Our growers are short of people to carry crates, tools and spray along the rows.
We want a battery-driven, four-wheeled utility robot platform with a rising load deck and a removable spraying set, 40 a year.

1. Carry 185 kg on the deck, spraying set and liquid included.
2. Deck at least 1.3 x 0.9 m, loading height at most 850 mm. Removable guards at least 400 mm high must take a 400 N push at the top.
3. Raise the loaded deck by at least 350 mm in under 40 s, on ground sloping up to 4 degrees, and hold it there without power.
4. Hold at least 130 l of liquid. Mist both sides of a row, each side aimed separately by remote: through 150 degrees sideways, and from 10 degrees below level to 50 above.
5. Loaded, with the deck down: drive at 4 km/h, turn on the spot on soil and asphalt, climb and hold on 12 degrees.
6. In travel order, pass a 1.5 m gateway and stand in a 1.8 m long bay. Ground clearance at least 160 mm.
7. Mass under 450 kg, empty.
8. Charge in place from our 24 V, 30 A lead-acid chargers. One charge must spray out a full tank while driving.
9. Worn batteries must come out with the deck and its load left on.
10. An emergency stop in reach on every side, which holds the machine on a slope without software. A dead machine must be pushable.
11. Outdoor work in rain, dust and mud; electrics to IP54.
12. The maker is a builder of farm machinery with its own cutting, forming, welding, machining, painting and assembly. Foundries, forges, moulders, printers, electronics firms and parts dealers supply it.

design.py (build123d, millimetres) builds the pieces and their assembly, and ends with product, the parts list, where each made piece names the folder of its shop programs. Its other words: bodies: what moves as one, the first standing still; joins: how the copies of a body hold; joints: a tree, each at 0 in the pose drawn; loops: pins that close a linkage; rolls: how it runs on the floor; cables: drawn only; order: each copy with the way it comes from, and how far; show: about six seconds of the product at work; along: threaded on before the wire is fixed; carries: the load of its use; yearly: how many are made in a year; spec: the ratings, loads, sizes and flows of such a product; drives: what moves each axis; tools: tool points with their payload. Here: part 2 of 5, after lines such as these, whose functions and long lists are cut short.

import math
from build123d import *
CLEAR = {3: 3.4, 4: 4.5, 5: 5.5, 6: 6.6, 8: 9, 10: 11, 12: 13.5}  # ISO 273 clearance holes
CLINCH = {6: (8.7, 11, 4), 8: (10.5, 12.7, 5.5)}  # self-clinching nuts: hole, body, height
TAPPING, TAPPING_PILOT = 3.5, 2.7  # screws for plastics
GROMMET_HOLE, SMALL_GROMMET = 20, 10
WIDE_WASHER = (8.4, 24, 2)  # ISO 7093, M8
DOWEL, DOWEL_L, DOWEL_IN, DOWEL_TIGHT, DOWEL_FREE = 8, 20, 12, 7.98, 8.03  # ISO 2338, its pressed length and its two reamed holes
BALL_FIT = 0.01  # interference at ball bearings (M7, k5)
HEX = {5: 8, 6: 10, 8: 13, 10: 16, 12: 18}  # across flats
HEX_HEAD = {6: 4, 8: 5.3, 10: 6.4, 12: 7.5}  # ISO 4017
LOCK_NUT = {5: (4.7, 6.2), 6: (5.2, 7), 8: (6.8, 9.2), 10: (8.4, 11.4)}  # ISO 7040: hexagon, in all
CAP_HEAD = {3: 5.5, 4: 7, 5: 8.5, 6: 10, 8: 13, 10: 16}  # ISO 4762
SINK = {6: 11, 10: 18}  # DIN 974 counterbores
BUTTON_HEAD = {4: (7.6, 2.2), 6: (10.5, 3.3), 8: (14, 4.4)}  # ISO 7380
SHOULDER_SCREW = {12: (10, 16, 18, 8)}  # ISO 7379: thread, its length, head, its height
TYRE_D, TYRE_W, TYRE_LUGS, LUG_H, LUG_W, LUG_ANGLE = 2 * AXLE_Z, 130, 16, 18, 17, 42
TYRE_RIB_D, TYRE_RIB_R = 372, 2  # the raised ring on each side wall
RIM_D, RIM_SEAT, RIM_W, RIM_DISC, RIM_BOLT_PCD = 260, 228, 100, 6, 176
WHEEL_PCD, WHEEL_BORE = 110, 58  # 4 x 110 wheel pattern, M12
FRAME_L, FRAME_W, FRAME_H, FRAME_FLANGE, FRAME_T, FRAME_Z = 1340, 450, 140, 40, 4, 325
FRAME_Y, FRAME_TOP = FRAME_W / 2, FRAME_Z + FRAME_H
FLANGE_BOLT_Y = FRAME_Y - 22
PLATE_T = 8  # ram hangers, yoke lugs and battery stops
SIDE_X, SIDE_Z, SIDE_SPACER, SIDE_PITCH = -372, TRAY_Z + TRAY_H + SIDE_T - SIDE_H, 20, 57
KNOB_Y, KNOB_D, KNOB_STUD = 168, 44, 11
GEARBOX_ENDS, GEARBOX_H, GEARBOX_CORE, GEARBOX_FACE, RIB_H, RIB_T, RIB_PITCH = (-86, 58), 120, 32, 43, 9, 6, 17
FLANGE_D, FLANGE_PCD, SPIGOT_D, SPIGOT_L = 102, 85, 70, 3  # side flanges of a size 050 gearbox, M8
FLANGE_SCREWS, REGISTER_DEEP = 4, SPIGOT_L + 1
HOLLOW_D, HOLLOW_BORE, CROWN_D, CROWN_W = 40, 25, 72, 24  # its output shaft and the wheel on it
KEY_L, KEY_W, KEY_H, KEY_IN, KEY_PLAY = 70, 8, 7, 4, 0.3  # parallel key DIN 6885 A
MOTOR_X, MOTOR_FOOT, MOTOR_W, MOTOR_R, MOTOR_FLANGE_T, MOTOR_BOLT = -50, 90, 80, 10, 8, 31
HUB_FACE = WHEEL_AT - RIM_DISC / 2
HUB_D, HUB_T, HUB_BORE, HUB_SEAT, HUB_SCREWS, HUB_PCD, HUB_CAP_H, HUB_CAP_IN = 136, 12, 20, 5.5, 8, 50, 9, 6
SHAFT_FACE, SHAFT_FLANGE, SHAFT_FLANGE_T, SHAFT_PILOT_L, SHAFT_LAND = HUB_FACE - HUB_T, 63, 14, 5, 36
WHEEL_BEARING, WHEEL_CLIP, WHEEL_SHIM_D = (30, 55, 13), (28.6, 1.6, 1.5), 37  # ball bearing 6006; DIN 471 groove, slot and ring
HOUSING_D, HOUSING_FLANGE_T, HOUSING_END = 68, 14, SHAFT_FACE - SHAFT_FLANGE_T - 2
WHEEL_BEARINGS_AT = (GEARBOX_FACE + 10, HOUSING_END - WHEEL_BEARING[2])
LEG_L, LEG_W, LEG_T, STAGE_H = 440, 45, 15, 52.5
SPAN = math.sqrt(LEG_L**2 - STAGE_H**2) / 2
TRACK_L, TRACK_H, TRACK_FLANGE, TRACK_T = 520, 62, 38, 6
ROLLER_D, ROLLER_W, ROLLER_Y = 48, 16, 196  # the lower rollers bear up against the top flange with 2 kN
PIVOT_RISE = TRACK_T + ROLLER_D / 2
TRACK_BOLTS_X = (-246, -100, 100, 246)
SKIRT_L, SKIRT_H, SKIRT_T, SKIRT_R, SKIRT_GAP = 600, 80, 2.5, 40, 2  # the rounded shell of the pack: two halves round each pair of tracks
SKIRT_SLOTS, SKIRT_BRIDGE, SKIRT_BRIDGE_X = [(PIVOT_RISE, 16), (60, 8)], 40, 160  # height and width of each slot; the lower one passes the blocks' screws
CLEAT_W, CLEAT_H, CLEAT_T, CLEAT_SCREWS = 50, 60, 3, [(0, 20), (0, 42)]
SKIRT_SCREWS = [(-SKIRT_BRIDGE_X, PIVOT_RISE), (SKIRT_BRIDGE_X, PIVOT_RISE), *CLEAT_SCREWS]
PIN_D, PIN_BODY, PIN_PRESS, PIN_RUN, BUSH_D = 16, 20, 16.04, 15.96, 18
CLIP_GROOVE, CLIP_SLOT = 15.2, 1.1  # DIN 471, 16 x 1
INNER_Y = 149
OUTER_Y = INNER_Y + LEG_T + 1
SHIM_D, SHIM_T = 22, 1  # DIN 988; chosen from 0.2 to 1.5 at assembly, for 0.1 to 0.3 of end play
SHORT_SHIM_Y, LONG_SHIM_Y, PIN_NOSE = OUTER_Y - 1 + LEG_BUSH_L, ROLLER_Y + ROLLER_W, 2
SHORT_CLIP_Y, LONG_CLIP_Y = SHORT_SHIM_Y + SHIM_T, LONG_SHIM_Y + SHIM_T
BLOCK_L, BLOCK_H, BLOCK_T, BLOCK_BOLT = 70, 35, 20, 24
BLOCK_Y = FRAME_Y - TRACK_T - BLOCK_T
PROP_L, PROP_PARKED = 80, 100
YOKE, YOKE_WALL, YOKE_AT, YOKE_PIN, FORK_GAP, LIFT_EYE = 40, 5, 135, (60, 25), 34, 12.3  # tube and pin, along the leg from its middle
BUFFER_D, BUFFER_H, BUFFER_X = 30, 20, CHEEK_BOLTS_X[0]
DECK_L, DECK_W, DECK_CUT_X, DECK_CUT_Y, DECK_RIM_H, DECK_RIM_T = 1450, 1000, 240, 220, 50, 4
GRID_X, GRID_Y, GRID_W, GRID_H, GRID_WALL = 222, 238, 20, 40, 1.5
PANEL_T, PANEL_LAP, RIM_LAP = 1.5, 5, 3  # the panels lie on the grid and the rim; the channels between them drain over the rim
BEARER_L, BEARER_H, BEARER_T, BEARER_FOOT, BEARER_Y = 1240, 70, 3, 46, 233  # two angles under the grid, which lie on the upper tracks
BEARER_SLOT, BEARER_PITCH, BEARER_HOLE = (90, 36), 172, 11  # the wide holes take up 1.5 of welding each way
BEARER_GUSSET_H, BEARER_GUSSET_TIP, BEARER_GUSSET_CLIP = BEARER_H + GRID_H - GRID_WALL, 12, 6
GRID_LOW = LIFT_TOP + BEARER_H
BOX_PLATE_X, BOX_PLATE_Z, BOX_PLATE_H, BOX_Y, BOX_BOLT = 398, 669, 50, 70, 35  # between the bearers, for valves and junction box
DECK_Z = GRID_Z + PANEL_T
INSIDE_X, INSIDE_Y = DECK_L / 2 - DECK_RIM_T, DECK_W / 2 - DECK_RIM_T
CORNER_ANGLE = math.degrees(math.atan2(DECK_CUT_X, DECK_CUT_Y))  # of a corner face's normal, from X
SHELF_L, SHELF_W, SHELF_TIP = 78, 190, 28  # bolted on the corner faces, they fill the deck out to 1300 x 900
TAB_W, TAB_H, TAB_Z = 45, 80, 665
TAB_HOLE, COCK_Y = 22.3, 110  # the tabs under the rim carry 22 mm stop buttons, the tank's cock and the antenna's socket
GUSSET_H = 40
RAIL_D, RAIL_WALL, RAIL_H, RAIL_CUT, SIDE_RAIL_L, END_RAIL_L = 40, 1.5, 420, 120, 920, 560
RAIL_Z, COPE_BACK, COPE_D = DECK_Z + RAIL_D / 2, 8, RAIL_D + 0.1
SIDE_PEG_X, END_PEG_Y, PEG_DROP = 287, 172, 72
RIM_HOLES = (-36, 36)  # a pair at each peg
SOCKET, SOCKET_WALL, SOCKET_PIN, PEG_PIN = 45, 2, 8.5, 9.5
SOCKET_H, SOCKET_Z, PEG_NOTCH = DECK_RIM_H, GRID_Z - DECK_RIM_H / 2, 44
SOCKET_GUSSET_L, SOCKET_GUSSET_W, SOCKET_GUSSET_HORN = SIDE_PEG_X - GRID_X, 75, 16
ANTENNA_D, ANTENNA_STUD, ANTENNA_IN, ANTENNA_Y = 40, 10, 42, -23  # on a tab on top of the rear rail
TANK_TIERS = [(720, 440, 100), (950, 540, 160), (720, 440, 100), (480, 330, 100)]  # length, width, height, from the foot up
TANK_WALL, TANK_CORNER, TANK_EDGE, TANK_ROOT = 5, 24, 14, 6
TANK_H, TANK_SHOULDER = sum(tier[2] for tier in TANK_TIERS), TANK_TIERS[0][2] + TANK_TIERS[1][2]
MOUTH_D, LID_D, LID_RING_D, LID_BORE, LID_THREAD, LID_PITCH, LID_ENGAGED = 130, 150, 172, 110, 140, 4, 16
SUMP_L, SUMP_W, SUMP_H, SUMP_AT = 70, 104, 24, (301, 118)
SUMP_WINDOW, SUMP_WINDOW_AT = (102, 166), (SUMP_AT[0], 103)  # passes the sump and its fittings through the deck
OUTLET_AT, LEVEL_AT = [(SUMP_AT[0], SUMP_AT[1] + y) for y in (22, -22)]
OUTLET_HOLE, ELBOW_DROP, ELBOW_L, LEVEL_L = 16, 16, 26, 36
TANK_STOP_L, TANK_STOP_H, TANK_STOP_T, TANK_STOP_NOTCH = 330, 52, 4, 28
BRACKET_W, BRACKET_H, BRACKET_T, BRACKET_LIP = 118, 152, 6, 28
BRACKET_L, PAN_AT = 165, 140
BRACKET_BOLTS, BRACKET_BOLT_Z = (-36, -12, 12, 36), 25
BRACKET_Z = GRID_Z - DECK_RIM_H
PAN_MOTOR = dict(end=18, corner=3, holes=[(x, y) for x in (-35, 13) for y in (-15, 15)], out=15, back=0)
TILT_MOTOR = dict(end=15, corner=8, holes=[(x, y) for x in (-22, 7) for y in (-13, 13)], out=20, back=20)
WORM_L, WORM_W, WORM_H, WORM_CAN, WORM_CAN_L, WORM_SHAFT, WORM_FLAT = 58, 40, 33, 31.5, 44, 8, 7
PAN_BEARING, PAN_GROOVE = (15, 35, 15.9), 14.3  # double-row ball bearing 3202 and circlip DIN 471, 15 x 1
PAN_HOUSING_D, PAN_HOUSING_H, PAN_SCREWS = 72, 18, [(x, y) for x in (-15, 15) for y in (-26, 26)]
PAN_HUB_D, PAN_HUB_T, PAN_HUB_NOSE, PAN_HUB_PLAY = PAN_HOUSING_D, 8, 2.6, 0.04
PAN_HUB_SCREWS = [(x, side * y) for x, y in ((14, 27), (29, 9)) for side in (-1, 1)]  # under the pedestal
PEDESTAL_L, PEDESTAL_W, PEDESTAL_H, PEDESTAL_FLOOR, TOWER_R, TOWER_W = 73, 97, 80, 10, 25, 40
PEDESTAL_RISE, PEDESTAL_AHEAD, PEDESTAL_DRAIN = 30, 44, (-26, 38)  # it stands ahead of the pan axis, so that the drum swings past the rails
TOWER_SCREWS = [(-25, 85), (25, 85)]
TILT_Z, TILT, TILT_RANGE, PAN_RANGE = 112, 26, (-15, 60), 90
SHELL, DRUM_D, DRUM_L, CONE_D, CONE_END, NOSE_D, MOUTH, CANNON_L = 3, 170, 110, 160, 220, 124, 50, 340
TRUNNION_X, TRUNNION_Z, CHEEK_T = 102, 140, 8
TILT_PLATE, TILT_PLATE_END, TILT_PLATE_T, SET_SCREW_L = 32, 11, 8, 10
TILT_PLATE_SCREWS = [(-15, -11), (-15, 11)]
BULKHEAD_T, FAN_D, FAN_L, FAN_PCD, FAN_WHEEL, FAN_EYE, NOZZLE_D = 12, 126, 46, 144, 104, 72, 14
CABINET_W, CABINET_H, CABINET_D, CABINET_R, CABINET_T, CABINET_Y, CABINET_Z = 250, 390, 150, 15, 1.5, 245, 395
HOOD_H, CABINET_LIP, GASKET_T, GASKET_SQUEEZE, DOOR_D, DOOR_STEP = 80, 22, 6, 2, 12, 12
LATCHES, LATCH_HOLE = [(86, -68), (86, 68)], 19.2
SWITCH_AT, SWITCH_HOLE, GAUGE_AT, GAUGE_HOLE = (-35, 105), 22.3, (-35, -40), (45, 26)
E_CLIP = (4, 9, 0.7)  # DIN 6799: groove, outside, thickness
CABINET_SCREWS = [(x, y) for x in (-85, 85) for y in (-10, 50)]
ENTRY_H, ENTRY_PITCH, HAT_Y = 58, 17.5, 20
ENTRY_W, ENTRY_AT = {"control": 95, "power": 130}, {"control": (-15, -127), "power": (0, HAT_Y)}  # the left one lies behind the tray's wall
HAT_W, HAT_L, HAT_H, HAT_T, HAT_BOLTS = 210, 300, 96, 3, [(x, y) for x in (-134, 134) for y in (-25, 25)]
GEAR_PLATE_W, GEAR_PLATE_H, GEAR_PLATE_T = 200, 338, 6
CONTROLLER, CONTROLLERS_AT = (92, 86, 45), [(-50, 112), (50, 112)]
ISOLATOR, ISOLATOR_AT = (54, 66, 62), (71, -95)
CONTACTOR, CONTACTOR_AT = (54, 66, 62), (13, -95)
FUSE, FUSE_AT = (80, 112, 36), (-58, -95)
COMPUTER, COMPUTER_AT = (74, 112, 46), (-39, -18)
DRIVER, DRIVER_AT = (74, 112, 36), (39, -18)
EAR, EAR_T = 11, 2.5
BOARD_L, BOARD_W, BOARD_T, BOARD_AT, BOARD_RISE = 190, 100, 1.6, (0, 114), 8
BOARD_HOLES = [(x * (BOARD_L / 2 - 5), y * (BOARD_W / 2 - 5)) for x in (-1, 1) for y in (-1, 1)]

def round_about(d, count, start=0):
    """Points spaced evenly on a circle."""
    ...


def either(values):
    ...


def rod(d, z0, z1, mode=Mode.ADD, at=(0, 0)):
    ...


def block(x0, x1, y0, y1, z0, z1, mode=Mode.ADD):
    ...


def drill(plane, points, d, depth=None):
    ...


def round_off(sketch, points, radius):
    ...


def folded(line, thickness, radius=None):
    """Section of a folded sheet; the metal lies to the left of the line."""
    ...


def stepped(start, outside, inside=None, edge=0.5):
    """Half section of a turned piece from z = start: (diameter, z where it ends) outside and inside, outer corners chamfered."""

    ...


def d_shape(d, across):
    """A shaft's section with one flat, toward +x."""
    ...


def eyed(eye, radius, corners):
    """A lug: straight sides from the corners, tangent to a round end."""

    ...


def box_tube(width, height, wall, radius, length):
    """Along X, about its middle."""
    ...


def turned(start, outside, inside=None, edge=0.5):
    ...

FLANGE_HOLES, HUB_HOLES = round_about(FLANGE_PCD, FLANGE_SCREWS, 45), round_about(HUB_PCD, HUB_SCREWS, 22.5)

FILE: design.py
def make_bearing_housing():
    """Sits on the gearbox's outer spigot. Its two bearings carry the wheel, so the gearbox gives only the torque."""
    (_, seat, width), (first, last) = WHEEL_BEARING, WHEEL_BEARINGS_AT
    outside = [(FLANGE_D, GEARBOX_FACE + HOUSING_FLANGE_T), (HOUSING_D, HOUSING_END)]
    inside = [(SPIGOT_D, GEARBOX_FACE + REGISTER_DEEP), (seat - BALL_FIT, first + width), (seat - 6, last), (seat - BALL_FIT, HOUSING_END)]
    with BuildPart() as housing:
        revolve(stepped(GEARBOX_FACE, outside, inside), axis=Axis.Z)
        drill(Plane.XY.offset(GEARBOX_FACE), FLANGE_HOLES, CLEAR[8], HOUSING_FLANGE_T)
    return housing.part


KEY_FLOOR, SHAFT_START = HOLLOW_BORE / 2 - KEY_IN, 2 - GEARBOX_FACE
WHEEL_CLIP_AT = WHEEL_BEARINGS_AT[0] - SHIM_T - 0.1 - WHEEL_CLIP[1]


def make_wheel_shaft():
    """Keyed into the gearbox's hollow shaft; its flange carries the hub on a pilot."""
    journal, (groove, slot, _) = WHEEL_BEARING[0] + BALL_FIT, WHEEL_CLIP
    steps = [(HOLLOW_BORE - 0.04, GEARBOX_FACE + REGISTER_DEEP), (journal, WHEEL_CLIP_AT), (groove, WHEEL_CLIP_AT + slot), (journal, HOUSING_END),
             (SHAFT_LAND, SHAFT_FACE - SHAFT_FLANGE_T), (SHAFT_FLANGE, SHAFT_FACE), (HUB_BORE - 0.04, SHAFT_FACE + SHAFT_PILOT_L)]
    with BuildPart() as shaft:
        revolve(stepped(SHAFT_START, steps), axis=Axis.Z)
        with BuildSketch(Plane.ZX.offset(KEY_FLOOR)):
            SlotOverall(KEY_L, KEY_W)
        extrude(amount=KEY_H, mode=Mode.SUBTRACT)
        drill(Plane.XY.offset(SHAFT_FACE), HUB_HOLES, 6, SHAFT_FLANGE_T)
    return shaft.part


def make_wheel_hub():
    """Joins the shaft's flange to the wheel."""
    face = Plane.XY.offset(HUB_FACE)
    with BuildPart() as hub:
        revolve(stepped(SHAFT_FACE, [(HUB_D, HUB_FACE)], [(HUB_BORE, HUB_FACE)], 0.6), axis=Axis.Z)
        with Locations(face), Locations(*HUB_HOLES):
            CounterBoreHole(CLEAR[6] / 2, SINK[6] / 2, HUB_T - HUB_SEAT)
        drill(face, round_about(WHEEL_PCD, 4), 12)
    return hub.part


def make_hub_cap():
    """Centres the wheel, and covers the hub's screws."""
    return turned(HUB_FACE - HUB_CAP_IN, [(HUB_BORE + 0.05, HUB_FACE), (WHEEL_BORE - 0.2, HUB_FACE + HUB_CAP_H)], edge=0.8)


# ================================================================ Scissor lift
BLOCK_HOLES = [middle + x for middle in either([SPAN, PROP_PARKED]) for x in either([BLOCK_BOLT])]


def make_lift_track():
    """A channel, open toward +y; z = 0 is the flange that lies on the frame or under the deck."""
    with BuildPart() as track:
        section = folded([(TRACK_FLANGE, TRACK_H), (0, TRACK_H), (0, 0), (TRACK_FLANGE, 0)], TRACK_T)
        extrude(Plane.YZ * section, amount=TRACK_L / 2, both=True)
        drill(Plane.XZ, [(x, PIVOT_RISE) for x in BLOCK_HOLES], CLEAR[8], TRACK_T)
        drill(Plane.XZ, SKIRT_SCREWS, 6, TRACK_T)
        drill(Plane.XY, [(x, FRAME_Y - FLANGE_BOLT_Y) for x in TRACK_BOLTS_X], CLINCH[8][0], TRACK_T)
    return track.part


def make_lift_skirt():
    """Lies on a track's web, in the track's frame, and goes round both corners to the middle of the ends. Its slots part it into bands."""
    half, reach, bridge = SKIRT_L / 2, FRAME_Y - SKIRT_GAP, SKIRT_BRIDGE / 2
    with BuildPart() as skirt:
        extrude(folded([(-half, reach), (-half, -SKIRT_T), (half, -SKIRT_T), (half, reach)], SKIRT_T, SKIRT_R - SKIRT_T), amount=SKIRT_H, dir=(0, 0, 1))
        for z, width in SKIRT_SLOTS:
            near, far, end = CLEAT_W / 2 + 5, SKIRT_BRIDGE_X - bridge, reach - bridge - width / 2
            with BuildSketch(Plane.XZ.offset(SKIRT_T)):
                with Locations(*[(x, z) for x in either([(near + far) / 2])]):
                    SlotOverall(far - near, width)
                with Locations(*[(x, z) for x in either([half])]):
                    SlotOverall(2 * (half - SKIRT_BRIDGE_X - bridge), width)
            extrude(amount=-end - SKIRT_T, mode=Mode.SUBTRACT)
            drill(Plane.YZ, [(end, z)], width)
        drill(Plane.XZ, SKIRT_SCREWS, CLEAR[6], SKIRT_T)
    return skirt.part


def make_skirt_cleat():
    """Clamps the middle of a lower skirt to its track."""
    with BuildPart() as cleat:
        slab(CLEAT_W, CLEAT_H, 4, 0, CLEAT_T, at=(0, CLEAT_H / 2))
        drill(Plane.XY, CLEAT_SCREWS, CLEAR[6])
    return cleat.part


def scissor_leg(holes):
    with BuildPart() as leg:
        with BuildSketch():
            SlotCenterToCenter(LEG_L, LEG_W)
        extrude(amount=LEG_T / 2, both=True)
        for x, d in zip((-LEG_L / 2, 0, LEG_L / 2), holes):
            drill(Plane.XY, [(x, 0)], d)
        chamfer([e for e in leg.edges().filter_by(GeomType.CIRCLE) if e.radius < LEG_W / 4], 0.5)
    return leg.part


def make_inner_leg():
    return scissor_leg((PIN_D, PIN_D, PIN_D))


def make_outer_leg():
    return scissor_leg((BUSH_D, BUSH_D, PIN_D))


def scissor_shaft(seat_end, clip):
    """Shoulders for the inner legs, a press seat, a journal and a circlip groove at each end."""
    end = clip + CLIP_SLOT + PIN_NOSE
    steps = [(PIN_RUN, -seat_end), (PIN_PRESS, -INNER_Y), (PIN_BODY, INNER_Y), (PIN_PRESS, seat_end), (PIN_RUN, end)]
    with BuildPart() as shaft:
        revolve(stepped(-end, steps), axis=Axis.Z)
        for z in (-clip - CLIP_SLOT, clip):
            revolve(stepped(z, [(PIN_BODY, z + CLIP_SLOT)], [(CLIP_GROOVE, z + CLIP_SLOT)], 0), axis=Axis.Z, mode=Mode.SUBTRACT)
    return shaft.part


def make_short_shaft():
    return scissor_shaft(INNER_Y + LEG_T - 0.5, SHORT_CLIP_Y + 0.2)


def make_long_shaft():
    return scissor_shaft(OUTER_Y + LEG_T, LONG_CLIP_Y + 0.2)


def spacer(length):
    return turned(0, [(25, length)], [(PIN_D + 0.5, length)])


def make_leg_spacer():
    return spacer(OUTER_Y - INNER_Y)


def make_roller_spacer():
    return spacer(ROLLER_Y - 1 - OUTER_Y - LEG_T)


def make_block_spacer():
    return spacer(BLOCK_Y - 1.2 - OUTER_Y - LEG_T)


def make_lift_roller():
    return turned(0, [(ROLLER_D, ROLLER_W)], [(BUSH_D, ROLLER_W)], 0.8)


def make_pivot_block():
    with BuildPart() as pivot:
        block(-BLOCK_L / 2, BLOCK_L / 2, -BLOCK_H / 2, BLOCK_H / 2, 0, BLOCK_T)
        drill(Plane.XY, [(0, 0)], BUSH_D)
        drill(Plane.XY, [(x, 0) for x in either([BLOCK_BOLT])], 8)
    return pivot.part


def make_lift_prop():
    """Parked in an upper track. For work under the raised deck it is screwed into the base track behind the roller, where it bears 5 kN."""
    with BuildPart() as prop:
        block(-PROP_L / 2, PROP_L / 2, -BLOCK_H / 2, BLOCK_H / 2, 0, BLOCK_T)
        drill(Plane.XY, [(x, 0) for x in either([BLOCK_BOLT])], 8)
    return prop.part


def make_yoke_tube():
    return box_tube(YOKE, YOKE, YOKE_WALL, YOKE_WALL, 2 * INNER_Y)


def make_yoke_lug():
    """Slid onto the yoke's tube, in the legs' frame."""
    half = YOKE / 2 + 10
    with BuildPart() as lug:
        with BuildSketch() as outline:
            corners = [(YOKE_AT - half - 5, 0), (YOKE_AT - half, -half), (YOKE_AT + half, -half), (YOKE_AT + half, half)]
            add(eyed(YOKE_PIN, 17, corners))
            round_off(outline, corners, 10)
            with Locations((YOKE_AT, 0)):
                RectangleRounded(YOKE + 0.4, YOKE + 0.4, YOKE_WALL, mode=Mode.SUBTRACT)
        extrude(amount=PLATE_T / 2, both=True)
        drill(Plane.XY, [YOKE_PIN], LIFT_EYE)
    return lug.part


# ================================================================ Deck and rails
CORNER_FACE = Pos(DECK_L / 2 - DECK_CUT_X / 2, DECK_W / 2 - DECK_CUT_Y / 2, 0) * Rot(0, 0, CORNER_ANGLE)


def make_deck_rim():
    """Half of the rim, from the middle of one side to the middle of the other; z = 0 is its lower edge."""
    x, y = DECK_L / 2, DECK_W / 2
    half = [(0, -y), (x - DECK_CUT_X, -y), (x, DECK_CUT_Y - y)]
    with BuildPart() as rim:
        extrude(folded(half + [(a, -b) for a, b in half[::-1]], DECK_RIM_T), amount=DECK_RIM_H, dir=(0, 0, 1))
        for side in (-1, 1):
            face = Pos(CORNER_FACE.position.X, side * CORNER_FACE.position.Y, 0) * Rot(0, 0, side * CORNER_ANGLE)
            drill(face * Plane.YZ.location, [(a, BRACKET_BOLT_Z) for a in BRACKET_BOLTS], CLEAR[6], DECK_RIM_T + 1)
            drill(Plane.XZ.offset(side * y), [(SIDE_PEG_X + a, DECK_RIM_H / 2) for a in RIM_HOLES], CLEAR[8], DECK_RIM_T)
            drill(Plane.YZ.offset(x), [(side * END_PEG_Y + a, DECK_RIM_H / 2) for a in RIM_HOLES], CLEAR[8], DECK_RIM_T)
    return rim.part


def grid_tube(length):
    return box_tube(GRID_W, GRID_H, GRID_WALL, GRID_WALL, length)


CELL_L, INNER_CELL_W = GRID_X - GRID_W, GRID_Y - GRID_W
END_CELL_L, OUTER_CELL_W = INSIDE_X - 2 * GRID_X - GRID_W / 2, INSIDE_Y - GRID_Y - GRID_W / 2


def make_deck_beam():
    return grid_tube(2 * INSIDE_X)


def make_deck_inner_rib():
    return grid_tube(INNER_CELL_W)


def make_deck_outer_rib():
    return grid_tube(OUTER_CELL_W)


def panel_outline(length, width, laps):
    """Covers one cell of the grid, about the cell's middle; laps: how far it lies on what bounds the cell at +x and at +y."""
    with BuildSketch() as outline:
        with Locations((-length / 2 - PANEL_LAP, -width / 2 - PANEL_LAP)):
            Rectangle(length + PANEL_LAP + laps[0], width + PANEL_LAP + laps[1], align=Align.MIN)
    return outline.sketch


def deck_panel(length, width, laps=(PANEL_LAP, PANEL_LAP), peg=None, turn=0, window=None):
    """A notch open to the rim passes a rail's peg."""
    with BuildPart() as panel:
        with BuildSketch():
            add(panel_outline(length, width, laps))
            if peg:
                with Locations(Pos(*peg) * Rot(0, 0, turn) * Pos(SOCKET / 2, 0)):
                    SlotCenterToCenter(SOCKET, PEG_NOTCH, mode=Mode.SUBTRACT)
            if window:
                with Locations(window):
                    RectangleRounded(*SUMP_WINDOW, 12, mode=Mode.SUBTRACT)
        extrude(amount=PANEL_T / 2, both=True)
    return panel.part


END_CELL_X, OUTER_CELL_Y = INSIDE_X - END_CELL_L / 2, INSIDE_Y - OUTER_CELL_W / 2
END_PEG = (END_CELL_L / 2 - SOCKET / 2, END_PEG_Y - GRID_Y / 2)


def make_deck_inner_panel():
    return deck_panel(CELL_L, INNER_CELL_W)


def make_deck_side_panel():
    return deck_panel(CELL_L, OUTER_CELL_W, (PANEL_LAP, RIM_LAP))


def make_deck_peg_panel():
    return deck_panel(CELL_L, OUTER_CELL_W, (PANEL_LAP, RIM_LAP), (SIDE_PEG_X - 1.5 * GRID_X, OUTER_CELL_W / 2 - SOCKET / 2), 90)


def make_deck_end_panel():
    return deck_panel(END_CELL_L, INNER_CELL_W, (RIM_LAP, PANEL_LAP), END_PEG)


def make_deck_sump_panel():
    return deck_panel(CELL_L, INNER_CELL_W, window=(SUMP_WINDOW_AT[0] - 1.5 * GRID_X, SUMP_WINDOW_AT[1] - GRID_Y / 2))


def make_deck_corner_panel():
    with BuildPart() as panel:
        with BuildSketch() as outline:
            add(panel_outline(END_CELL_L, OUTER_CELL_W, (RIM_LAP, RIM_LAP)))
            with Locations(Pos(-END_CELL_X, -OUTER_CELL_Y) * CORNER_FACE * Pos(RIM_LAP - DECK_RIM_T, 0)):
                Rectangle(DECK_CUT_X, DECK_W, align=(Align.MIN, Align.CENTER), mode=Mode.SUBTRACT)
            bends = [(END_CELL_L / 2, DECK_W / 2 - DECK_CUT_Y - OUTER_CELL_Y), (DECK_L / 2 - DECK_CUT_X - END_CELL_X, OUTER_CELL_W / 2)]
            round_off(outline, bends, DECK_RIM_T + RIM_LAP)
        extrude(amount=PANEL_T / 2, both=True)
    return panel.part


def make_deck_gusset():
    """Braces a corner face, which is x = 0, from the nearest beam."""
    angle = math.radians(CORNER_ANGLE)
    reach = (CORNER_FACE.position.Y - GRID_Y - (GRID_W + DECK_RIM_T * math.cos(angle)) / 2) / math.sin(angle)
    with BuildPart() as gusset:
        block(-reach, -DECK_RIM_T, -GUSSET_H, 0, -DECK_RIM_T / 2, DECK_RIM_T / 2)
    return gusset.part


def make_deck_bearer():
    """An angle, open toward +y, whose foot is z = 0. The cannons' cables pass its outer slots."""
    with BuildPart() as bearer:
        extrude(Plane.YZ * folded([(0, BEARER_H), (0, 0), (BEARER_FOOT, 0)], BEARER_T), amount=BEARER_L / 2, both=True)
        with BuildSketch(Plane.XZ):
            with Locations((0, BEARER_H - BEARER_SLOT[1] / 2 - 12)), GridLocations(BEARER_PITCH, 1, 7, 1):
                SlotOverall(*BEARER_SLOT)
        extrude(amount=-BEARER_T, mode=Mode.SUBTRACT)
        drill(Plane.XY, [(x, BEARER_Y - FLANGE_BOLT_Y) for x in TRACK_BOLTS_X], BEARER_HOLE, BEARER_T)
    return bearer.part


def make_bearer_gusset():
    """Stands in a bearer over a buffer and reaches up the beam's side; the origin is the bearer's outer corner."""
    beam, toe, clip = BEARER_Y - GRID_Y + GRID_W / 2, BEARER_FOOT - BEARER_T, BEARER_T + BEARER_GUSSET_CLIP
    with BuildPart() as gusset:
        with BuildSketch():
            Polygon((clip, BEARER_T), (toe, BEARER_T), (toe, BEARER_T + BEARER_GUSSET_TIP), (beam + BEARER_GUSSET_TIP, BEARER_GUSSET_H), (beam, BEARER_GUSSET_H),
                    (beam, BEARER_H), (BEARER_T, BEARER_H), (BEARER_T, clip), align=None)
        extrude(amount=DECK_RIM_T / 2, both=True)
    return gusset.part


def make_box_plate():
    with BuildPart() as plate:
        block(BEARER_T - BEARER_Y, BEARER_Y - BEARER_T, -BOX_PLATE_H / 2, BOX_PLATE_H / 2, -BEARER_T, 0)
        drill(Plane.XY, [(middle + x, 0) for middle in either([BOX_Y]) for x in either([BOX_BOLT])], CLEAR[5])
    return plate.part


def make_deck_tab():
    """Laps the inside of the rim; its hole is the origin."""
    with BuildPart() as tab:
        slab(TAB_W, TAB_H, 3, -DECK_RIM_T, 0, at=(0, GRID_LOW - TAB_Z - TAB_H / 2))
        drill(Plane.XY, [(0, 0)], TAB_HOLE)
    return tab.part


def make_corner_shelf():
    """x = 0 lies on the rim's corner face, z = 0 at its lower edge; its top is level with the deck's."""
    top, half, tip, bend = DECK_Z - BRACKET_Z, SHELF_W / 2, SHELF_TIP / 2, 2 * DECK_RIM_T
    with BuildPart() as shelf:
        extrude(Plane.XZ * folded([(SHELF_L, top), (0, top), (0, 0)], DECK_RIM_T), amount=SHELF_W, both=True)
        with BuildSketch() as outline:
            Polygon((-1, -half), (bend, -half), (SHELF_L, -tip), (SHELF_L, tip), (bend, half), (-1, half), align=None)
            round_off(outline, [(SHELF_L, -tip), (SHELF_L, tip)], 8)
        extrude(amount=2 * top, both=True, mode=Mode.INTERSECT)
        fillet(shelf.edges().filter_by(Axis.X).group_by(Axis.Z)[0], 4)
        drill(Plane.YZ, [(y, BRACKET_BOLT_Z) for y in BRACKET_BOLTS], CLEAR[6])
    return shelf.part


def make_tank_stop():
    half = TANK_STOP_L / 2
    with BuildPart() as stop:
        with BuildSketch() as outline:
            notch = [(1.3 * TANK_STOP_NOTCH, TANK_STOP_H), (0, TANK_STOP_H - TANK_STOP_NOTCH), (-1.3 * TANK_STOP_NOTCH, TANK_STOP_H)]
            Polygon((-half, 0), (half, 0), (half, TANK_STOP_H), *notch, (-half, TANK_STOP_H), align=None)
            round_off(outline, [(half, TANK_STOP_H), (-half, TANK_STOP_H), *notch], 12)
        extrude(amount=TANK_STOP_T / 2, both=True)
    return stop.part


def make_rail_socket():
    with BuildPart() as socket:
        Cylinder(SOCKET / 2, SOCKET_H)
        drill(Plane.XY, [(0, 0)], SOCKET - 2 * SOCKET_WALL)
        drill(Plane.YZ, [(0, 0)], SOCKET_PIN)
    return socket.part


def make_socket_gusset():
    """Ties a socket, which is the origin, to the rim at -y and to the underside of the grid's next tube at +x."""
    rim, inner, horn = -SOCKET / 2, SOCKET_GUSSET_W - SOCKET / 2, SOCKET_GUSSET_HORN
    with BuildPart() as gusset:
        with BuildSketch():
            Polygon((0, 0), (horn, rim), (SOCKET_GUSSET_L, rim), (SOCKET_GUSSET_L, inner), (SOCKET_GUSSET_L - GRID_W, inner), (-horn, SOCKET / 2 + 5), (-horn, 0), align=None)
            Circle(SOCKET / 2 + 0.2, mode=Mode.SUBTRACT)
        extrude(amount=DECK_RIM_T / 2, both=True)
    return gusset.part

def rail_tube(length, first, last):
    """Along X from the origin, mitred at both ends so that +y is the short side."""
    with BuildPart() as tube:
        with BuildSketch(Plane.YZ.offset(-RAIL_D)):
            Circle(RAIL_D / 2)
            Circle(RAIL_D / 2 - RAIL_WALL, mode=Mode.SUBTRACT)
        extrude(amount=length + 2 * RAIL_D)
        split(bisect_by=Plane((0, 0, 0), z_dir=Vector(1, 0).rotate(Axis.Z, -first)), keep=Keep.TOP)
        split(bisect_by=Plane((length, 0, 0), z_dir=Vector(1, 0).rotate(Axis.Z, last)), keep=Keep.BOTTOM)
    return tube.part


RAIL_TUBES = {  # length on the centre line, and the two mitres
    "side foot": (SIDE_RAIL_L, 45, 45),
    "end foot": (END_RAIL_L, 45, 45),
    "side top": (SIDE_RAIL_L - 2 * RAIL_CUT, 22.5, 22.5),
    "end top": (END_RAIL_L - 2 * RAIL_CUT, 22.5, 22.5),
    "post": (RAIL_H - RAIL_CUT, 45, 22.5),
    "knee": (RAIL_CUT * math.sqrt(2), 22.5, 22.5),
}


def make_side_rail_foot():
    return rail_tube(*RAIL_TUBES["side foot"])


def make_end_rail_foot():
    return rail_tube(*RAIL_TUBES["end foot"])


def make_side_rail_top():
    return rail_tube(*RAIL_TUBES["side top"])


def make_end_rail_top():
    return rail_tube(*RAIL_TUBES["end top"])


def make_rail_post():
    return rail_tube(*RAIL_TUBES["post"])


def make_rail_knee():
    return rail_tube(*RAIL_TUBES["knee"])


def coped_tube(start, end, copes):
    """Along X, notched at each of copes for a tube that crosses along z."""
    with BuildPart() as tube:
        with BuildSketch(Plane.YZ.offset(start)):
            Circle(RAIL_D / 2)
            Circle(RAIL_D / 2 - RAIL_WALL, mode=Mode.SUBTRACT)
        extrude(amount=end - start)
        drill(Plane.XY, [(x, 0) for x in copes], COPE_D, RAIL_D)
    return tube.part


def make_rail_middle_post():
    return coped_tube(COPE_BACK, RAIL_H - COPE_BACK, (0, RAIL_H))


def make_rail_peg():
    with BuildPart() as peg:
        add(coped_tube(COPE_BACK, PEG_DROP, (0,)))
        drill(Plane.XY, [(RAIL_Z - SOCKET_Z, 0)], PEG_PIN)
    return peg.part


def make_antenna_tab():
    """Lies across the top of a rail's tube, at +y; its hole is the origin."""
    with BuildPart() as tab:
        extrude(eyed((0, 0), ANTENNA_D / 2 + 1, [(x, ANTENNA_IN + 6) for x in (ANTENNA_D / 2 - 5, 5 - ANTENNA_D / 2)]), amount=DECK_RIM_T, dir=(0, 0, 1))
        drill(Plane.XY, [(0, 0)], CLEAR[ANTENNA_STUD])
    return tab.part


# ================================================================ Tank
def tank_body(inset=0):
    """The tank's outer shape, or the room inside a wall of that thickness."""
    with BuildPart() as body:
        levels = [inset, TANK_TIERS[0][2] + inset, TANK_SHOULDER - inset, TANK_SHOULDER + TANK_TIERS[2][2] - inset, TANK_H - inset]
        for (length, width, _), low, high in zip(TANK_TIERS, levels, levels[1:]):
            with BuildSketch(Plane.XY.offset(low)):
                RectangleRounded(length - 2 * inset, width - 2 * inset, TANK_CORNER - inset)
            extrude(amount=high - low)
        with BuildSketch(Plane.XY.offset(inset)):
            with Locations(SUMP_AT):
                RectangleRounded(SUMP_L - 2 * inset, SUMP_W - 2 * inset, TANK_CORNER - inset)
        extrude(amount=-SUMP_H)
        ledges = body.faces().filter_by(Plane.XY)
        fillet([e for ledge in ledges for e in ledge.outer_wire().edges()], TANK_EDGE - inset)
        fillet([e for ledge in body.faces().filter_by(Plane.XY) for wire in ledge.inner_wires() for e in wire.edges()], TANK_ROOT + inset)
    return body.part


def make_tank():
    with BuildPart() as tank:
        add(tank_body())
        add(tank_body(TANK_WALL), mode=Mode.SUBTRACT)
        drill(Plane.XY.offset(TANK_H), [(0, 0)], MOUTH_D, 2 * TANK_WALL)
        drill(Plane.XY.offset(-SUMP_H), [OUTLET_AT, LEVEL_AT], OUTLET_HOLE, TANK_WALL + 1)
    return tank.part


# ================================================================ Cannons
def make_cannon_bracket():
    """x = 0 lies on the rim's corner face, z = 0 at its lower edge."""
    top, half, relief = BRACKET_H, BRACKET_W / 2, 2 * BRACKET_T + 3
    with BuildPart() as bracket:
        extrude(Plane.XZ * folded([(BRACKET_L, top), (0, top), (0, 0)], BRACKET_T), amount=half - relief, both=True)
        lips = folded([(half, top - BRACKET_LIP), (half, top), (-half, top), (-half, top - BRACKET_LIP)], BRACKET_T)
        extrude(Plane.YZ.offset(relief) * lips, amount=BRACKET_L - relief, dir=(1, 0, 0))
        upright_lips = folded([(BRACKET_LIP, half), (0, half), (0, -half), (BRACKET_LIP, -half)], BRACKET_T)
        extrude(upright_lips, amount=top - BRACKET_LIP - 3, dir=(0, 0, 1))
        drill(Plane.YZ, [(y, BRACKET_BOLT_Z) for y in BRACKET_BOLTS], CLEAR[6])
        drill(Plane.XY.offset(top), [(PAN_AT, 0)], PAN_BEARING[1] - 9, BRACKET_T)
        drill(Plane.XY.offset(top), [(PAN_AT + x, y) for x, y in PAN_SCREWS], CLEAR[5], BRACKET_T)
        with Locations((PAN_AT, 0, top)), Locations(*PAN_MOTOR["holes"]):
            CounterSinkHole(CLEAR[4] / 2, 4.5, BRACKET_T, 90)
    return bracket.part


def make_pan_housing():
    """Its lip holds the bearing down on the bracket."""
    _, seat, width = PAN_BEARING
    with BuildPart() as housing:
        revolve(stepped(0, [(PAN_HOUSING_D, PAN_HOUSING_H)], [(seat - BALL_FIT, width), (seat - 4, PAN_HOUSING_H)]), axis=Axis.Z)
        drill(Plane.XY, PAN_SCREWS, 5)
    return housing.part


def pan_hub_blank():
    bore, _, width = PAN_BEARING
    steps = [(bore - 0.04, -CLIP_SLOT - 0.1), (PAN_GROOVE, -0.1), (bore + BALL_FIT, width), (bore + 5, PEDESTAL_RISE - PAN_HUB_T), (PAN_HUB_D, PEDESTAL_RISE)]
    return turned(-PAN_HUB_NOSE, steps, edge=0.4)


def make_pan_hub():
    with BuildPart() as hub:
        add(pan_hub_blank())
        extrude(d_shape(WORM_SHAFT + PAN_HUB_PLAY, WORM_FLAT + PAN_HUB_PLAY), amount=PEDESTAL_RISE, both=True, mode=Mode.SUBTRACT)
        drill(Plane.XY, PAN_HUB_SCREWS, TAPPING + 0.4)
    return hub.part


TILT_LEAD_HOLE = (-10, 28)


def pedestal_half(side):
    """The half on that side of y = 0: a box with a tower that holds the tilt motor."""
    with BuildPart() as half:
        with BuildSketch(Plane.XZ) as box:
            Rectangle(PEDESTAL_L, PEDESTAL_H, align=(Align.CENTER, Align.MIN))
            chamfer(box.vertices().group_by(Axis.Y)[-1], 6)
        extrude(amount=-side * PEDESTAL_W / 2)
        fillet(half.faces().sort_by(Axis.Y)[-1 if side > 0 else 0].edges(), 2)
        foot = PEDESTAL_L / 2 - 6
        extrude(Plane.XZ * eyed((0, TILT_Z), TOWER_R, [(-foot, PEDESTAL_H), (foot, PEDESTAL_H)]), amount=TOWER_W / 2, dir=(0, side, 0))
        block(-PEDESTAL_L / 2 + SHELL, PEDESTAL_L / 2 - SHELL, 0, side * (PEDESTAL_W / 2 - SHELL), PEDESTAL_FLOOR, PEDESTAL_H - 6, Mode.SUBTRACT)
        with BuildSketch(Plane.XZ):
            with Locations((0, TILT_Z + TILT_MOTOR["end"] + 0.4)):
                RectangleRounded(WORM_W + 0.8, WORM_L + 20, TILT_MOTOR["corner"], align=(Align.CENTER, Align.MAX))
        extrude(amount=-side * WORM_H / 2, mode=Mode.SUBTRACT)
        drill(Plane.XZ, [(0, TILT_Z)], WORM_SHAFT + 2)
        drill(Plane.XY, [(x - PEDESTAL_AHEAD, y) for x, y in PAN_HUB_SCREWS if y * side > 0], TAPPING_PILOT, PEDESTAL_FLOOR)
        drill(Plane.XY, [(PEDESTAL_DRAIN[0], side * PEDESTAL_DRAIN[1])], 5, PEDESTAL_FLOOR + 1)
        drill(Plane.XZ, TOWER_SCREWS, TAPPING + 0.4 if side > 0 else TAPPING_PILOT)
        if side > 0:
            with Locations(Plane.ZX.offset(TOWER_W / 2)), Locations(*[(TILT_Z + x, y) for x, y in TILT_MOTOR["holes"]]):
                CounterSinkHole(CLEAR[4] / 2, 4.5, 6, 90)
        else:
            drill(Plane.YZ.offset(PEDESTAL_L / 2), [TILT_LEAD_HOLE], SMALL_GROMMET, SHELL + 1)  # the tilt motor's cable
    return half.part


def make_pedestal_left():
    return pedestal_half(1)


def make_pedestal_right():
    return pedestal_half(-1)


DRUM_SCREWS = [Rot(0, 0, a) * Pos(DRUM_D / 2, 0, DRUM_L - BULKHEAD_T / 2) * Plane.YZ.location for a in (60, 180, 300)]
CHEEK_Y = TOWER_W / 2 + 1
BARREL_GROMMET = Plane.YZ.offset(72).shift_origin((72, 0, 194))  # the boss where tube and fan lead come in


def make_cannon_drum():
    """The fan's housing, with the finger guard in its rounded back. The cannon's axis is z, its underside +x."""
    with BuildPart() as drum:
        rod(DRUM_D, 0, DRUM_L)
        fillet(drum.edges().group_by(Axis.Z)[0], 14)
        offset(amount=-SHELL, openings=drum.faces().sort_by(Axis.Z)[-1])
        with BuildSketch():
            for radius in range(22, 70, 9):
                Circle(90 - radius)
                Circle(84 - radius, mode=Mode.SUBTRACT)
            with PolarLocations(0, 3):
                Rectangle(DRUM_D, 4, mode=Mode.SUBTRACT)
        extrude(amount=SHELL, mode=Mode.SUBTRACT)
        with Locations((0, 0, DRUM_L / 2 + 1)), PolarLocations(DRUM_D / 2, 6, 30):
            Box(3, 14, DRUM_L - 32)  # stiffening ribs
        with Locations(*DRUM_SCREWS):
            Hole(TAPPING / 2 + 0.2, SHELL + 1)
    return drum.part


def make_cannon_barrel():
    ring, throat = DRUM_D / 2 - SHELL - 0.3, FAN_D / 2
    with BuildPart() as barrel:
        extrude(Plane.XZ * eyed((TRUNNION_X, TRUNNION_Z), 11, [(45, TRUNNION_Z + 52), (45, DRUM_L + 2), (TRUNNION_X - 22, DRUM_L + 2)]), amount=CHEEK_Y + CHEEK_T, both=True)
        block(0, 2 * TRUNNION_X, -CHEEK_Y, CHEEK_Y, 0, CANNON_L, Mode.SUBTRACT)
        with BuildSketch(Plane.XZ):
            Polygon((0, DRUM_L - BULKHEAD_T), (ring, DRUM_L - BULKHEAD_T), (ring, DRUM_L), (CONE_D / 2, DRUM_L), (NOSE_D / 2, CONE_END), (0, CONE_END), align=None)
        revolve(axis=Axis.Z)
        with BuildSketch(BARREL_GROMMET):
            Circle(GROMMET_HOLE / 2 + 5)
        extrude(amount=-16)
        with BuildSketch(Plane.XZ):
            collar = NOSE_D / 2 - SHELL
            Polygon((0, 0), (throat, 0), (throat, DRUM_L), (CONE_D / 2 - SHELL - 2, DRUM_L + 12), (collar + 1.3, CONE_END - 8), (collar, CONE_END - 8), (collar, CANNON_L), (0, CANNON_L), align=None)
        revolve(axis=Axis.Z, mode=Mode.SUBTRACT)
        with BuildSketch(Plane.XZ):  # the cheeks drop over the tilt shaft
            with Locations((TRUNNION_X + 10, TRUNNION_Z)):
                SlotCenterToCenter(20, WORM_SHAFT + 1)
        extrude(amount=2 * CHEEK_Y, both=True, mode=Mode.SUBTRACT)
        for side in (-1, 1):
            drill(Plane.XZ.offset(side * (CHEEK_Y + CHEEK_T)), [(TRUNNION_X + x, TRUNNION_Z + z) for x, z in TILT_PLATE_SCREWS], TAPPING_PILOT, CHEEK_T)
        drill(Plane.XY.offset(DRUM_L - BULKHEAD_T), round_about(FAN_PCD, 4, 45), TAPPING_PILOT, BULKHEAD_T - 1)
        with Locations(*DRUM_SCREWS):
            Hole(TAPPING_PILOT / 2, 15)
        drill(BARREL_GROMMET, [(0, 0)], GROMMET_HOLE, FRAME_T)
        with BuildSketch(BARREL_GROMMET.offset(-FRAME_T)):
            Circle(GROMMET_HOLE / 2 + 2)
        extrude(amount=-16, mode=Mode.SUBTRACT)
    return barrel.part


def make_cannon_nose():
    collar, holder = NOSE_D / 2 - SHELL - 0.1, CANNON_L - 30
    with BuildPart() as nose:
        with BuildSketch(Plane.XZ):
            Polygon((collar - SHELL, CONE_END - 8), (collar, CONE_END - 8), (collar, CONE_END), (NOSE_D / 2, CONE_END), (MOUTH / 2, CANNON_L),
                    (MOUTH / 2 - SHELL, CANNON_L), (collar - SHELL, CONE_END + 9), align=None)
        revolve(axis=Axis.Z)
        rod(NOZZLE_D + 13, holder, holder + 20)  # leaves a ring that no finger passes
        for turn in (0, 120, 240):  # three vanes hold the nozzle
            with BuildSketch(Plane.XZ.rotated((0, 0, turn))):
                Polygon((9, holder), (MOUTH / 2 + 7.5, holder), (MOUTH / 2 + 2.5, holder + 16), (9, holder + 16), align=None)
            extrude(amount=1.2, both=True)
        drill(Plane.XY.offset(holder), [(0, 0)], NOZZLE_D + 0.1, 22)
    return nose.part


def make_tilt_plate():
    """Holds a cheek of the barrel on the tilt shaft, with a set screw at +y on the shaft's flat."""
    with BuildPart() as plate:
        block(TILT_PLATE_END - TILT_PLATE, TILT_PLATE_END, -TILT_PLATE / 2, TILT_PLATE / 2, -TILT_PLATE_T / 2, TILT_PLATE_T / 2)
        drill(Plane.XY, [(0, 0)], WORM_SHAFT)
        drill(Plane.XY, TILT_PLATE_SCREWS, TAPPING + 0.4)
        drill(Plane.ZX.offset(TILT_PLATE / 2), [(0, 0)], 4, TILT_PLATE / 2)
    return plate.part


# ================================================================ Cabinets: y up, z out from the back
def make_cabinet_bracket():
    """A hat between frame and cabinet; z = 0 is the cabinet's back."""
    a, b, deep = HAT_W / 2, HAT_L / 2, FRAME_Y - CABINET_Y + HAT_T
    with BuildPart() as bracket:
        section = folded([(b, deep), (a, deep), (a, 0), (-a, 0), (-a, deep), (-b, deep)], HAT_T)
        extrude(Plane.XZ * section, amount=HAT_H / 2, both=True)
        with BuildSketch():
            RectangleRounded(ENTRY_W["power"] + 12, ENTRY_H + 10, 6)
        extrude(amount=-HAT_T, mode=Mode.SUBTRACT)
        drill(Plane.XY, [(x, y - HAT_Y) for x, y in CABINET_SCREWS], CLINCH[6][0])
        drill(Plane.XY, HAT_BOLTS, CLEAR[8])
    return bracket.part


def cabinet_back(cabinet):
    with BuildPart() as back:
        with BuildSketch():
            RectangleRounded(CABINET_W, CABINET_H, CABINET_R)
            with Locations(ENTRY_AT[cabinet]):
                RectangleRounded(ENTRY_W[cabinet], ENTRY_H, 5, mode=Mode.SUBTRACT)
        extrude(amount=CABINET_T)
        drill(Plane.XY, CABINET_SCREWS, CLEAR[6])
    return back.part


def make_power_back():
    return cabinet_back("power")


def make_control_back():
    return cabinet_back("control")


def cabinet_band(legs, depth):
    """A U that follows the top of the cabinet's outline."""
    x, y = CABINET_W / 2, CABINET_H / 2
    with BuildPart() as band:
        extrude(folded([(x, y - legs), (x, y), (-x, y), (-x, y - legs)], CABINET_T, CABINET_R - CABINET_T), amount=depth, dir=(0, 0, 1))
    return band.part


def make_cabinet_hood():
    return cabinet_band(HOOD_H, CABINET_D - CABINET_T)


def make_door_band():
    return cabinet_band(CABINET_H / 2, DOOR_D)


def make_cabinet_side():
    with BuildPart() as side:
        with BuildSketch():
            Rectangle(CABINET_H - 2 * HOOD_H, CABINET_D - CABINET_T)
        extrude(amount=CABINET_T / 2, both=True)
    return side.part


def cabinet_ring(width, thickness):
    with BuildPart() as ring:
        with BuildSketch():
            RectangleRounded(CABINET_W, CABINET_H, CABINET_R)
            RectangleRounded(CABINET_W - 2 * width, CABINET_H - 2 * width, 4, mode=Mode.SUBTRACT)
        extrude(amount=thickness)
    return ring.part


def make_cabinet_front():
    return cabinet_ring(CABINET_LIP, CABINET_T)


def make_door_gasket():
    return cabinet_ring(12, GASKET_T)


def make_door_plate():
    """The raised panel of a door."""
    with BuildPart() as door:
        with BuildSketch():
            RectangleRounded(CABINET_W - 2 * DOOR_STEP, CABINET_H - 2 * DOOR_STEP, CABINET_R - DOOR_STEP / 2)
            with Locations(GAUGE_AT):
                Rectangle(*GAUGE_HOLE, mode=Mode.SUBTRACT)
        extrude(amount=-CABINET_T)
        drill(Plane.XY, LATCHES, LATCH_HOLE)
        drill(Plane.XY, [SWITCH_AT], SWITCH_HOLE)
    return door.part


def ears(size, middle=(0, 0)):
    """Where the two screws of a piece of switchgear stand."""
    return [(middle[0], middle[1] + side * (size[1] / 2 + EAR / 2)) for side in (-1, 1)]


POWER_SCREWS = [p for at in CONTROLLERS_AT for p in ears(CONTROLLER, at)] + ears(ISOLATOR, ISOLATOR_AT) + ears(CONTACTOR, CONTACTOR_AT) + ears(FUSE, FUSE_AT)
CONTROL_SCREWS = ears(COMPUTER, COMPUTER_AT) + ears(DRIVER, DRIVER_AT)
BOARD_SCREWS = [(BOARD_AT[0] + x, BOARD_AT[1] + y) for x, y in BOARD_HOLES]


def gear_plate(cabinet, threads):
    """Carries the switchgear and leads its heat into the cabinet's back."""
    with BuildPart() as plate:
        with BuildSketch():
            RectangleRounded(GEAR_PLATE_W, GEAR_PLATE_H, 6)
            with Locations(ENTRY_AT[cabinet]):
                RectangleRounded(ENTRY_W[cabinet] + 10, ENTRY_H + 10, 6, mode=Mode.SUBTRACT)
        extrude(amount=GEAR_PLATE_T)
        drill(Plane.XY, CABINET_SCREWS, CLEAR[6])
        for size, points in threads.items():
            drill(Plane.XY, points, size)
    return plate.part


def make_power_plate():
    return gear_plate("power", {4: POWER_SCREWS})


def make_control_plate():
    return gear_plate("control", {4: CONTROL_SCREWS, 3: BOARD_SCREWS})


def make_output_board():
    with BuildPart() as board:
        with BuildSketch():
            Rectangle(BOARD_L, BOARD_W)
        extrude(amount=BOARD_T)
        drill(Plane.XY, BOARD_HOLES, 3.2)
    return board.part


# ================================================================ Screws and nuts
def hexagon(across, z0, z1, mode=Mode.ADD, at=(0, 0)):
    with BuildSketch(Plane.XY.offset(z0)) as section:
        with Locations(at):
            RegularPolygon(across / 2, 6, major_radius=False)
    extrude(section.sketch, amount=z1 - z0, mode=mode)


def slab(length, width, radius, z0, z1, mode=Mode.ADD, at=(0, 0)):
    with BuildSketch(Plane.XY.offset(z0)) as section:
        with Locations(at):
            RectangleRounded(length, width, radius)
    extrude(section.sketch, amount=z1 - z0, mode=mode)


def spin(*corners, mode=Mode.ADD):
    """Turns a section of (radius, z) corners about the z axis."""
    with BuildSketch(Plane.XZ) as section:
        Polygon(*corners, align=None)
    revolve(section.sketch, axis=Axis.Z, mode=mode)


def make_bolt(size, length):
    with BuildPart() as bolt:
        hexagon(HEX[size], 0, HEX_HEAD[size])
        rod(size, -length, 0)
    return bolt.part


def make_cap_screw(size, length):
    with BuildPart() as screw:
        rod(CAP_HEAD[size], 0, size)
        rod(size, -length, 0)
        hexagon(0.8 * size, size / 2, size, Mode.SUBTRACT)
    return screw.part


def make_button_screw(size, length):
    d, height = BUTTON_HEAD[size]
    with BuildPart() as screw:
        spin((0, -length), (size / 2, -length), (size / 2, 0), (d / 2, 0), (0.46 * d, 0.4 * height), (0.22 * d, height), (0, height))
        hexagon(0.6 * size, height / 3, height, Mode.SUBTRACT)
    return screw.part


def make_countersunk_screw(size, length):
    head = 1.12 * size
    with BuildPart() as screw:
        spin((0, -length), (size / 2, -length), (size / 2, size / 2 - head), (head, 0), (0, 0))
        hexagon(0.6 * size, -size / 2, 0, Mode.SUBTRACT)
    return screw.part


def make_set_screw(size, length):
    with BuildPart() as screw:
        revolve(stepped(-length, [(size, 0)], edge=0.4), axis=Axis.Z)
        hexagon(size / 2, -size / 2, 0, Mode.SUBTRACT)
    return screw.part


def make_dowel():
    return turned(0, [(DOWEL, DOWEL_L)], edge=0.8)


def make_shim(bore, outside):
    return turned(0, [(outside, SHIM_T)], [(bore, SHIM_T)], 0)


def make_key():
    with BuildPart() as key:
        with BuildSketch():
            SlotOverall(KEY_L, KEY_W)
        extrude(amount=KEY_H)
    return key.part


def make_side_spacer():
    return turned(0, [(12, SIDE_SPACER)], [(6.4, SIDE_SPACER)], 0)


def make_e_clip():
    groove, outside, thickness = E_CLIP
    with BuildPart() as clip:
        with BuildSketch():
            Circle(outside / 2)
            Circle(groove / 2, mode=Mode.SUBTRACT)
            Rectangle(outside, 0.84 * groove, align=(Align.MIN, Align.CENTER), mode=Mode.SUBTRACT)
        extrude(amount=thickness)
    return clip.part


def make_threaded_rod(size, length):
    return turned(-length, [(size, 0)])


def make_tapping_screw(length):
    with BuildPart() as screw:
        spin((0, -length), (0.35, -length), (TAPPING / 2, 2.8 - length), (TAPPING / 2, 0), (3.3, 0), (3.3, 1.7), (2.25, 2.9), (0, 2.9))
    return screw.part


def make_shoulder_screw(d, length):
    """The shoulder's end is z = 0."""
    size, threaded, head, height = SHOULDER_SCREW[d]
    with BuildPart() as screw:
        revolve(stepped(-threaded, [(size, 0), (d, length), (head, length + height)], edge=0.3), axis=Axis.Z)
        hexagon(d / 2, length + height / 2, length + height, Mode.SUBTRACT)
    return screw.part


def make_lock_nut(size):
    flats, height = LOCK_NUT[size]
    with BuildPart() as nut:
        hexagon(HEX[size], 0, flats)
        rod(0.9 * HEX[size], flats, height)
        drill(Plane.XY, [(0, 0)], size)
    return nut.part


def make_thin_nut(size, across, height):
    with BuildPart() as nut:
        hexagon(across, 0, height)
        drill(Plane.XY, [(0, 0)], size)
    return nut.part


def make_clinch_nut(size):
    hole, body, height = CLINCH[size]
    return turned(-0.9, [(hole, 0), (body, height)], [(size, height)], 0)


def make_wide_washer():
    bore, outside, thickness = WIDE_WASHER
    return turned(0, [(outside, thickness)], [(bore, thickness)], 0)


def make_circlip(groove, thickness=1):
    with BuildPart() as clip:  # DIN 471
        with BuildSketch():
            with Locations((-0.6 * thickness, 0)):
                Circle(groove / 2 + 1.8 * thickness)
            with Locations((groove / 2 + 1.4 * thickness, 0)):
                RectangleRounded(5.4 * thickness, 9 * thickness, 2 * thickness)
            Circle(groove / 2, mode=Mode.SUBTRACT)
            Rectangle(groove, 1.5 * thickness, align=(Align.MIN, Align.CENTER), mode=Mode.SUBTRACT)
        extrude(amount=thickness)
    return clip.part


def make_board_standoff():
    with BuildPart() as standoff:
        hexagon(5.5, 0, BOARD_RISE)
        rod(3, -5, 0)
        drill(Plane.XY.offset(BOARD_RISE), [(0, 0)], 3, 6)
    return standoff.part


def make_grille_knob():
    with BuildPart() as knob:
        with BuildSketch(Plane.XY.offset(12)):
            Circle(KNOB_D / 2)
            with PolarLocations(KNOB_D / 2 + 3, 6):
                Circle(7, mode=Mode.SUBTRACT)
        extrude(amount=13)
        rod(18, 0, 12)
        rod(6, -KNOB_STUD, 0)
    return knob.part


def make_detent_pin():
    grip = SOCKET
    with BuildPart() as pin:
        revolve(stepped(-grip - 10, [(8, 0), (12, 2.5), (6, 10)], edge=1), axis=Axis.Z)
        with Locations((2, 0, -grip - 2)):
            Sphere(2.7)
        with Locations((0, 0, 19)):
            Torus(11.5, 1, rotation=(90, 0, 0))
    return pin.part


# ================================================================ Bearings, bushes and rubber
def ring_land(bore, outside):
    return bore + 0.32 * (outside - bore)


def make_outer_ring(bore, outside, width):
    return turned(0, [(outside, width)], [(ring_land(bore, outside) + 0.5, width)], 0.2)


def make_inner_ring(bore, outside, width):
    return turned(0, [(ring_land(bore, outside), width)], [(bore, width)], 0)


def make_bush(length):
    """Its flange lies under z = 0."""
    return turned(-1, [(24, 0), (BUSH_D, length - 1)], [(PIN_D + 0.02, length - 1)], 0)


def make_buffer():
    return turned(-15, [(8, 0), (BUFFER_D, BUFFER_H)])


def make_grommet(hole, panel):
    """The panel lies between z = 0 and its thickness."""
    return turned(-2, [(hole + 2.5, 0), (hole, panel), (hole + 5, panel + 2)], [(hole - 5, panel + 2)])


# ================================================================ Wheels and their drives
RIM_T, TYRE_WALL = 3, 8


def make_rim():
    """Two pressed halves, bolted back to back."""
    disc, seat, lip, edge = RIM_DISC / 2, RIM_SEAT / 2, RIM_D / 2, RIM_W / 2
    with BuildPart() as rim:
        with BuildSketch(Plane.XZ) as section:
            outside = [(seat - 10, 1), (seat - 10, 20), (seat, 27), (seat, edge - RIM_T), (lip, edge - RIM_T)]
            inside = [(lip, edge + 4), (lip - RIM_T, edge + 4), (lip - 5, edge), (seat - RIM_T, edge), (seat - RIM_T, 28.5), (seat - 13, 21.5), (seat - 13, disc), (WHEEL_BORE / 2, disc)]
            half = outside[1:] + inside
            Polygon(*half, *[(r, -z) for r, z in half[::-1]], align=None)
            round_off(section, [(r, s * z) for r, z in (inside[3], inside[6]) for s in (-1, 1)], 6)
        revolve(axis=Axis.Z)
        drill(Plane.XY, round_about(WHEEL_PCD, 4), CLEAR[12])
        for point in round_about(RIM_BOLT_PCD, 8, 22.5):
            hexagon(HEX[8], -disc - 6, disc + 5, at=point)
        with Locations(Pos(seat - 12, 0, 14) * Rot(0, -50, 0)):
            rod(8, 0, 28)  # valve
    return rim.part


def make_tyre():
    crown, bead, side, seat, lip = TYRE_D / 2 - LUG_H, RIM_W / 2 - RIM_T, TYRE_W / 2, RIM_SEAT / 2, RIM_D / 2 + 1
    with BuildPart() as lug:
        with BuildSketch(Plane.XZ):
            edge = side - 4
            with BuildLine():
                ThreePointArc((TYRE_D / 2 - 9, -edge), (TYRE_D / 2, 0), (TYRE_D / 2 - 9, edge))
                Polyline((TYRE_D / 2 - 9, edge), (crown - 36, edge), (crown - 15, edge - 10), (crown - 4, 0), (crown - 15, 10 - edge), (crown - 36, -edge), (TYRE_D / 2 - 9, -edge))
            make_face()
        revolve(axis=Axis.Z)
        with Locations(Pos(crown, 0, 0) * Rot(LUG_ANGLE, 0, 0) * Pos(0, 0, side - 8)):
            Box(crown, LUG_W, TYRE_W, mode=Mode.INTERSECT)
        other = mirror(about=Plane.XY, mode=Mode.PRIVATE)
    with BuildPart() as tyre:
        with BuildSketch(Plane.XZ):
            with BuildLine():
                for wall in (0, TYRE_WALL):
                    shoulder = (crown - 13 - wall * 0.7, side - 7 - wall * 0.7)
                    ThreePointArc((shoulder[0], -shoulder[1]), (crown - wall, 0), shoulder)
                    for s in (-1, 1):
                        ThreePointArc((lip, s * (bead - wall)), (crown - 50, s * (side - wall)), (shoulder[0], s * shoulder[1]))
                for s in (-1, 1):
                    Polyline((lip, s * bead), (seat, s * bead), (seat, s * (bead - TYRE_WALL)), (lip, s * (bead - TYRE_WALL)))
            make_face()
            with Locations(*[(TYRE_RIB_D / 2, z) for z in either([side - TYRE_RIB_R / 2])]):
                Circle(TYRE_RIB_R)
        revolve(axis=Axis.Z)
        add([(other if k % 2 else lug.part).rotate(Axis.Z, 180 * (k + 0.5) / TYRE_LUGS, transform=True) for k in range(2 * TYRE_LUGS)], clean=False)
    return tyre.part


def make_gearbox():
    """A ribbed right-angle case. Its hollow shaft is the z axis, and the motor stands on its flange at +y."""
    low, high = GEARBOX_ENDS
    length, middle, wide = high - low, (low + high) / 2, 2 * (GEARBOX_CORE + RIB_H)
    upward = Plane.ZX.shift_origin((MOTOR_X, 0, 0))
    with BuildPart() as case:
        slab(length - 2 * RIB_H, GEARBOX_H, 6, -GEARBOX_CORE, GEARBOX_CORE, at=(middle, 0))
        with Locations((middle, 0, 0)):
            with GridLocations(RIB_PITCH, 1, 8, 1):
                Box(RIB_T, GEARBOX_H, wide)  # upright ribs on both sides
            with Locations(*[(0, 0, RIB_PITCH * (k - 1.5)) for k in range(4)]):
                Box(length, GEARBOX_H, RIB_T)  # and on both ends
        for y in either([GEARBOX_H / 2]):  # the rims that join them
            with BuildSketch(Plane.ZX.offset(y)):
                with Locations((0, middle)):
                    RectangleRounded(wide, length, RIB_H)
            extrude(amount=-math.copysign(RIB_T, y))
        rod(FLANGE_D, -GEARBOX_FACE, GEARBOX_FACE)
        revolve(stepped(-GEARBOX_FACE - SPIGOT_L, [(SPIGOT_D - 0.04, GEARBOX_FACE + SPIGOT_L)]), axis=Axis.Z)
        with BuildSketch(upward.offset(MOTOR_FOOT)):
            RectangleRounded(MOTOR_W, MOTOR_W, MOTOR_R)
        extrude(amount=-MOTOR_FLANGE_T)
        with Locations(upward):
            rod(MOTOR_W - 18, GEARBOX_H / 2, MOTOR_FOOT)
            with GridLocations(2 * MOTOR_BOLT, 2 * MOTOR_BOLT, 2, 2):
                rod(CAP_HEAD[6], MOTOR_FOOT - MOTOR_FLANGE_T - 6, MOTOR_FOOT)  # the heads of the motor's screws
        drill(Plane.XY, [(0, 0)], HOLLOW_D + 0.1)
        rod(CROWN_D + 0.2, -CROWN_W / 2 - 0.1, CROWN_W / 2 + 0.1, Mode.SUBTRACT)
        drill(Plane.XY, FLANGE_HOLES, CLEAR[8])
    return case.part
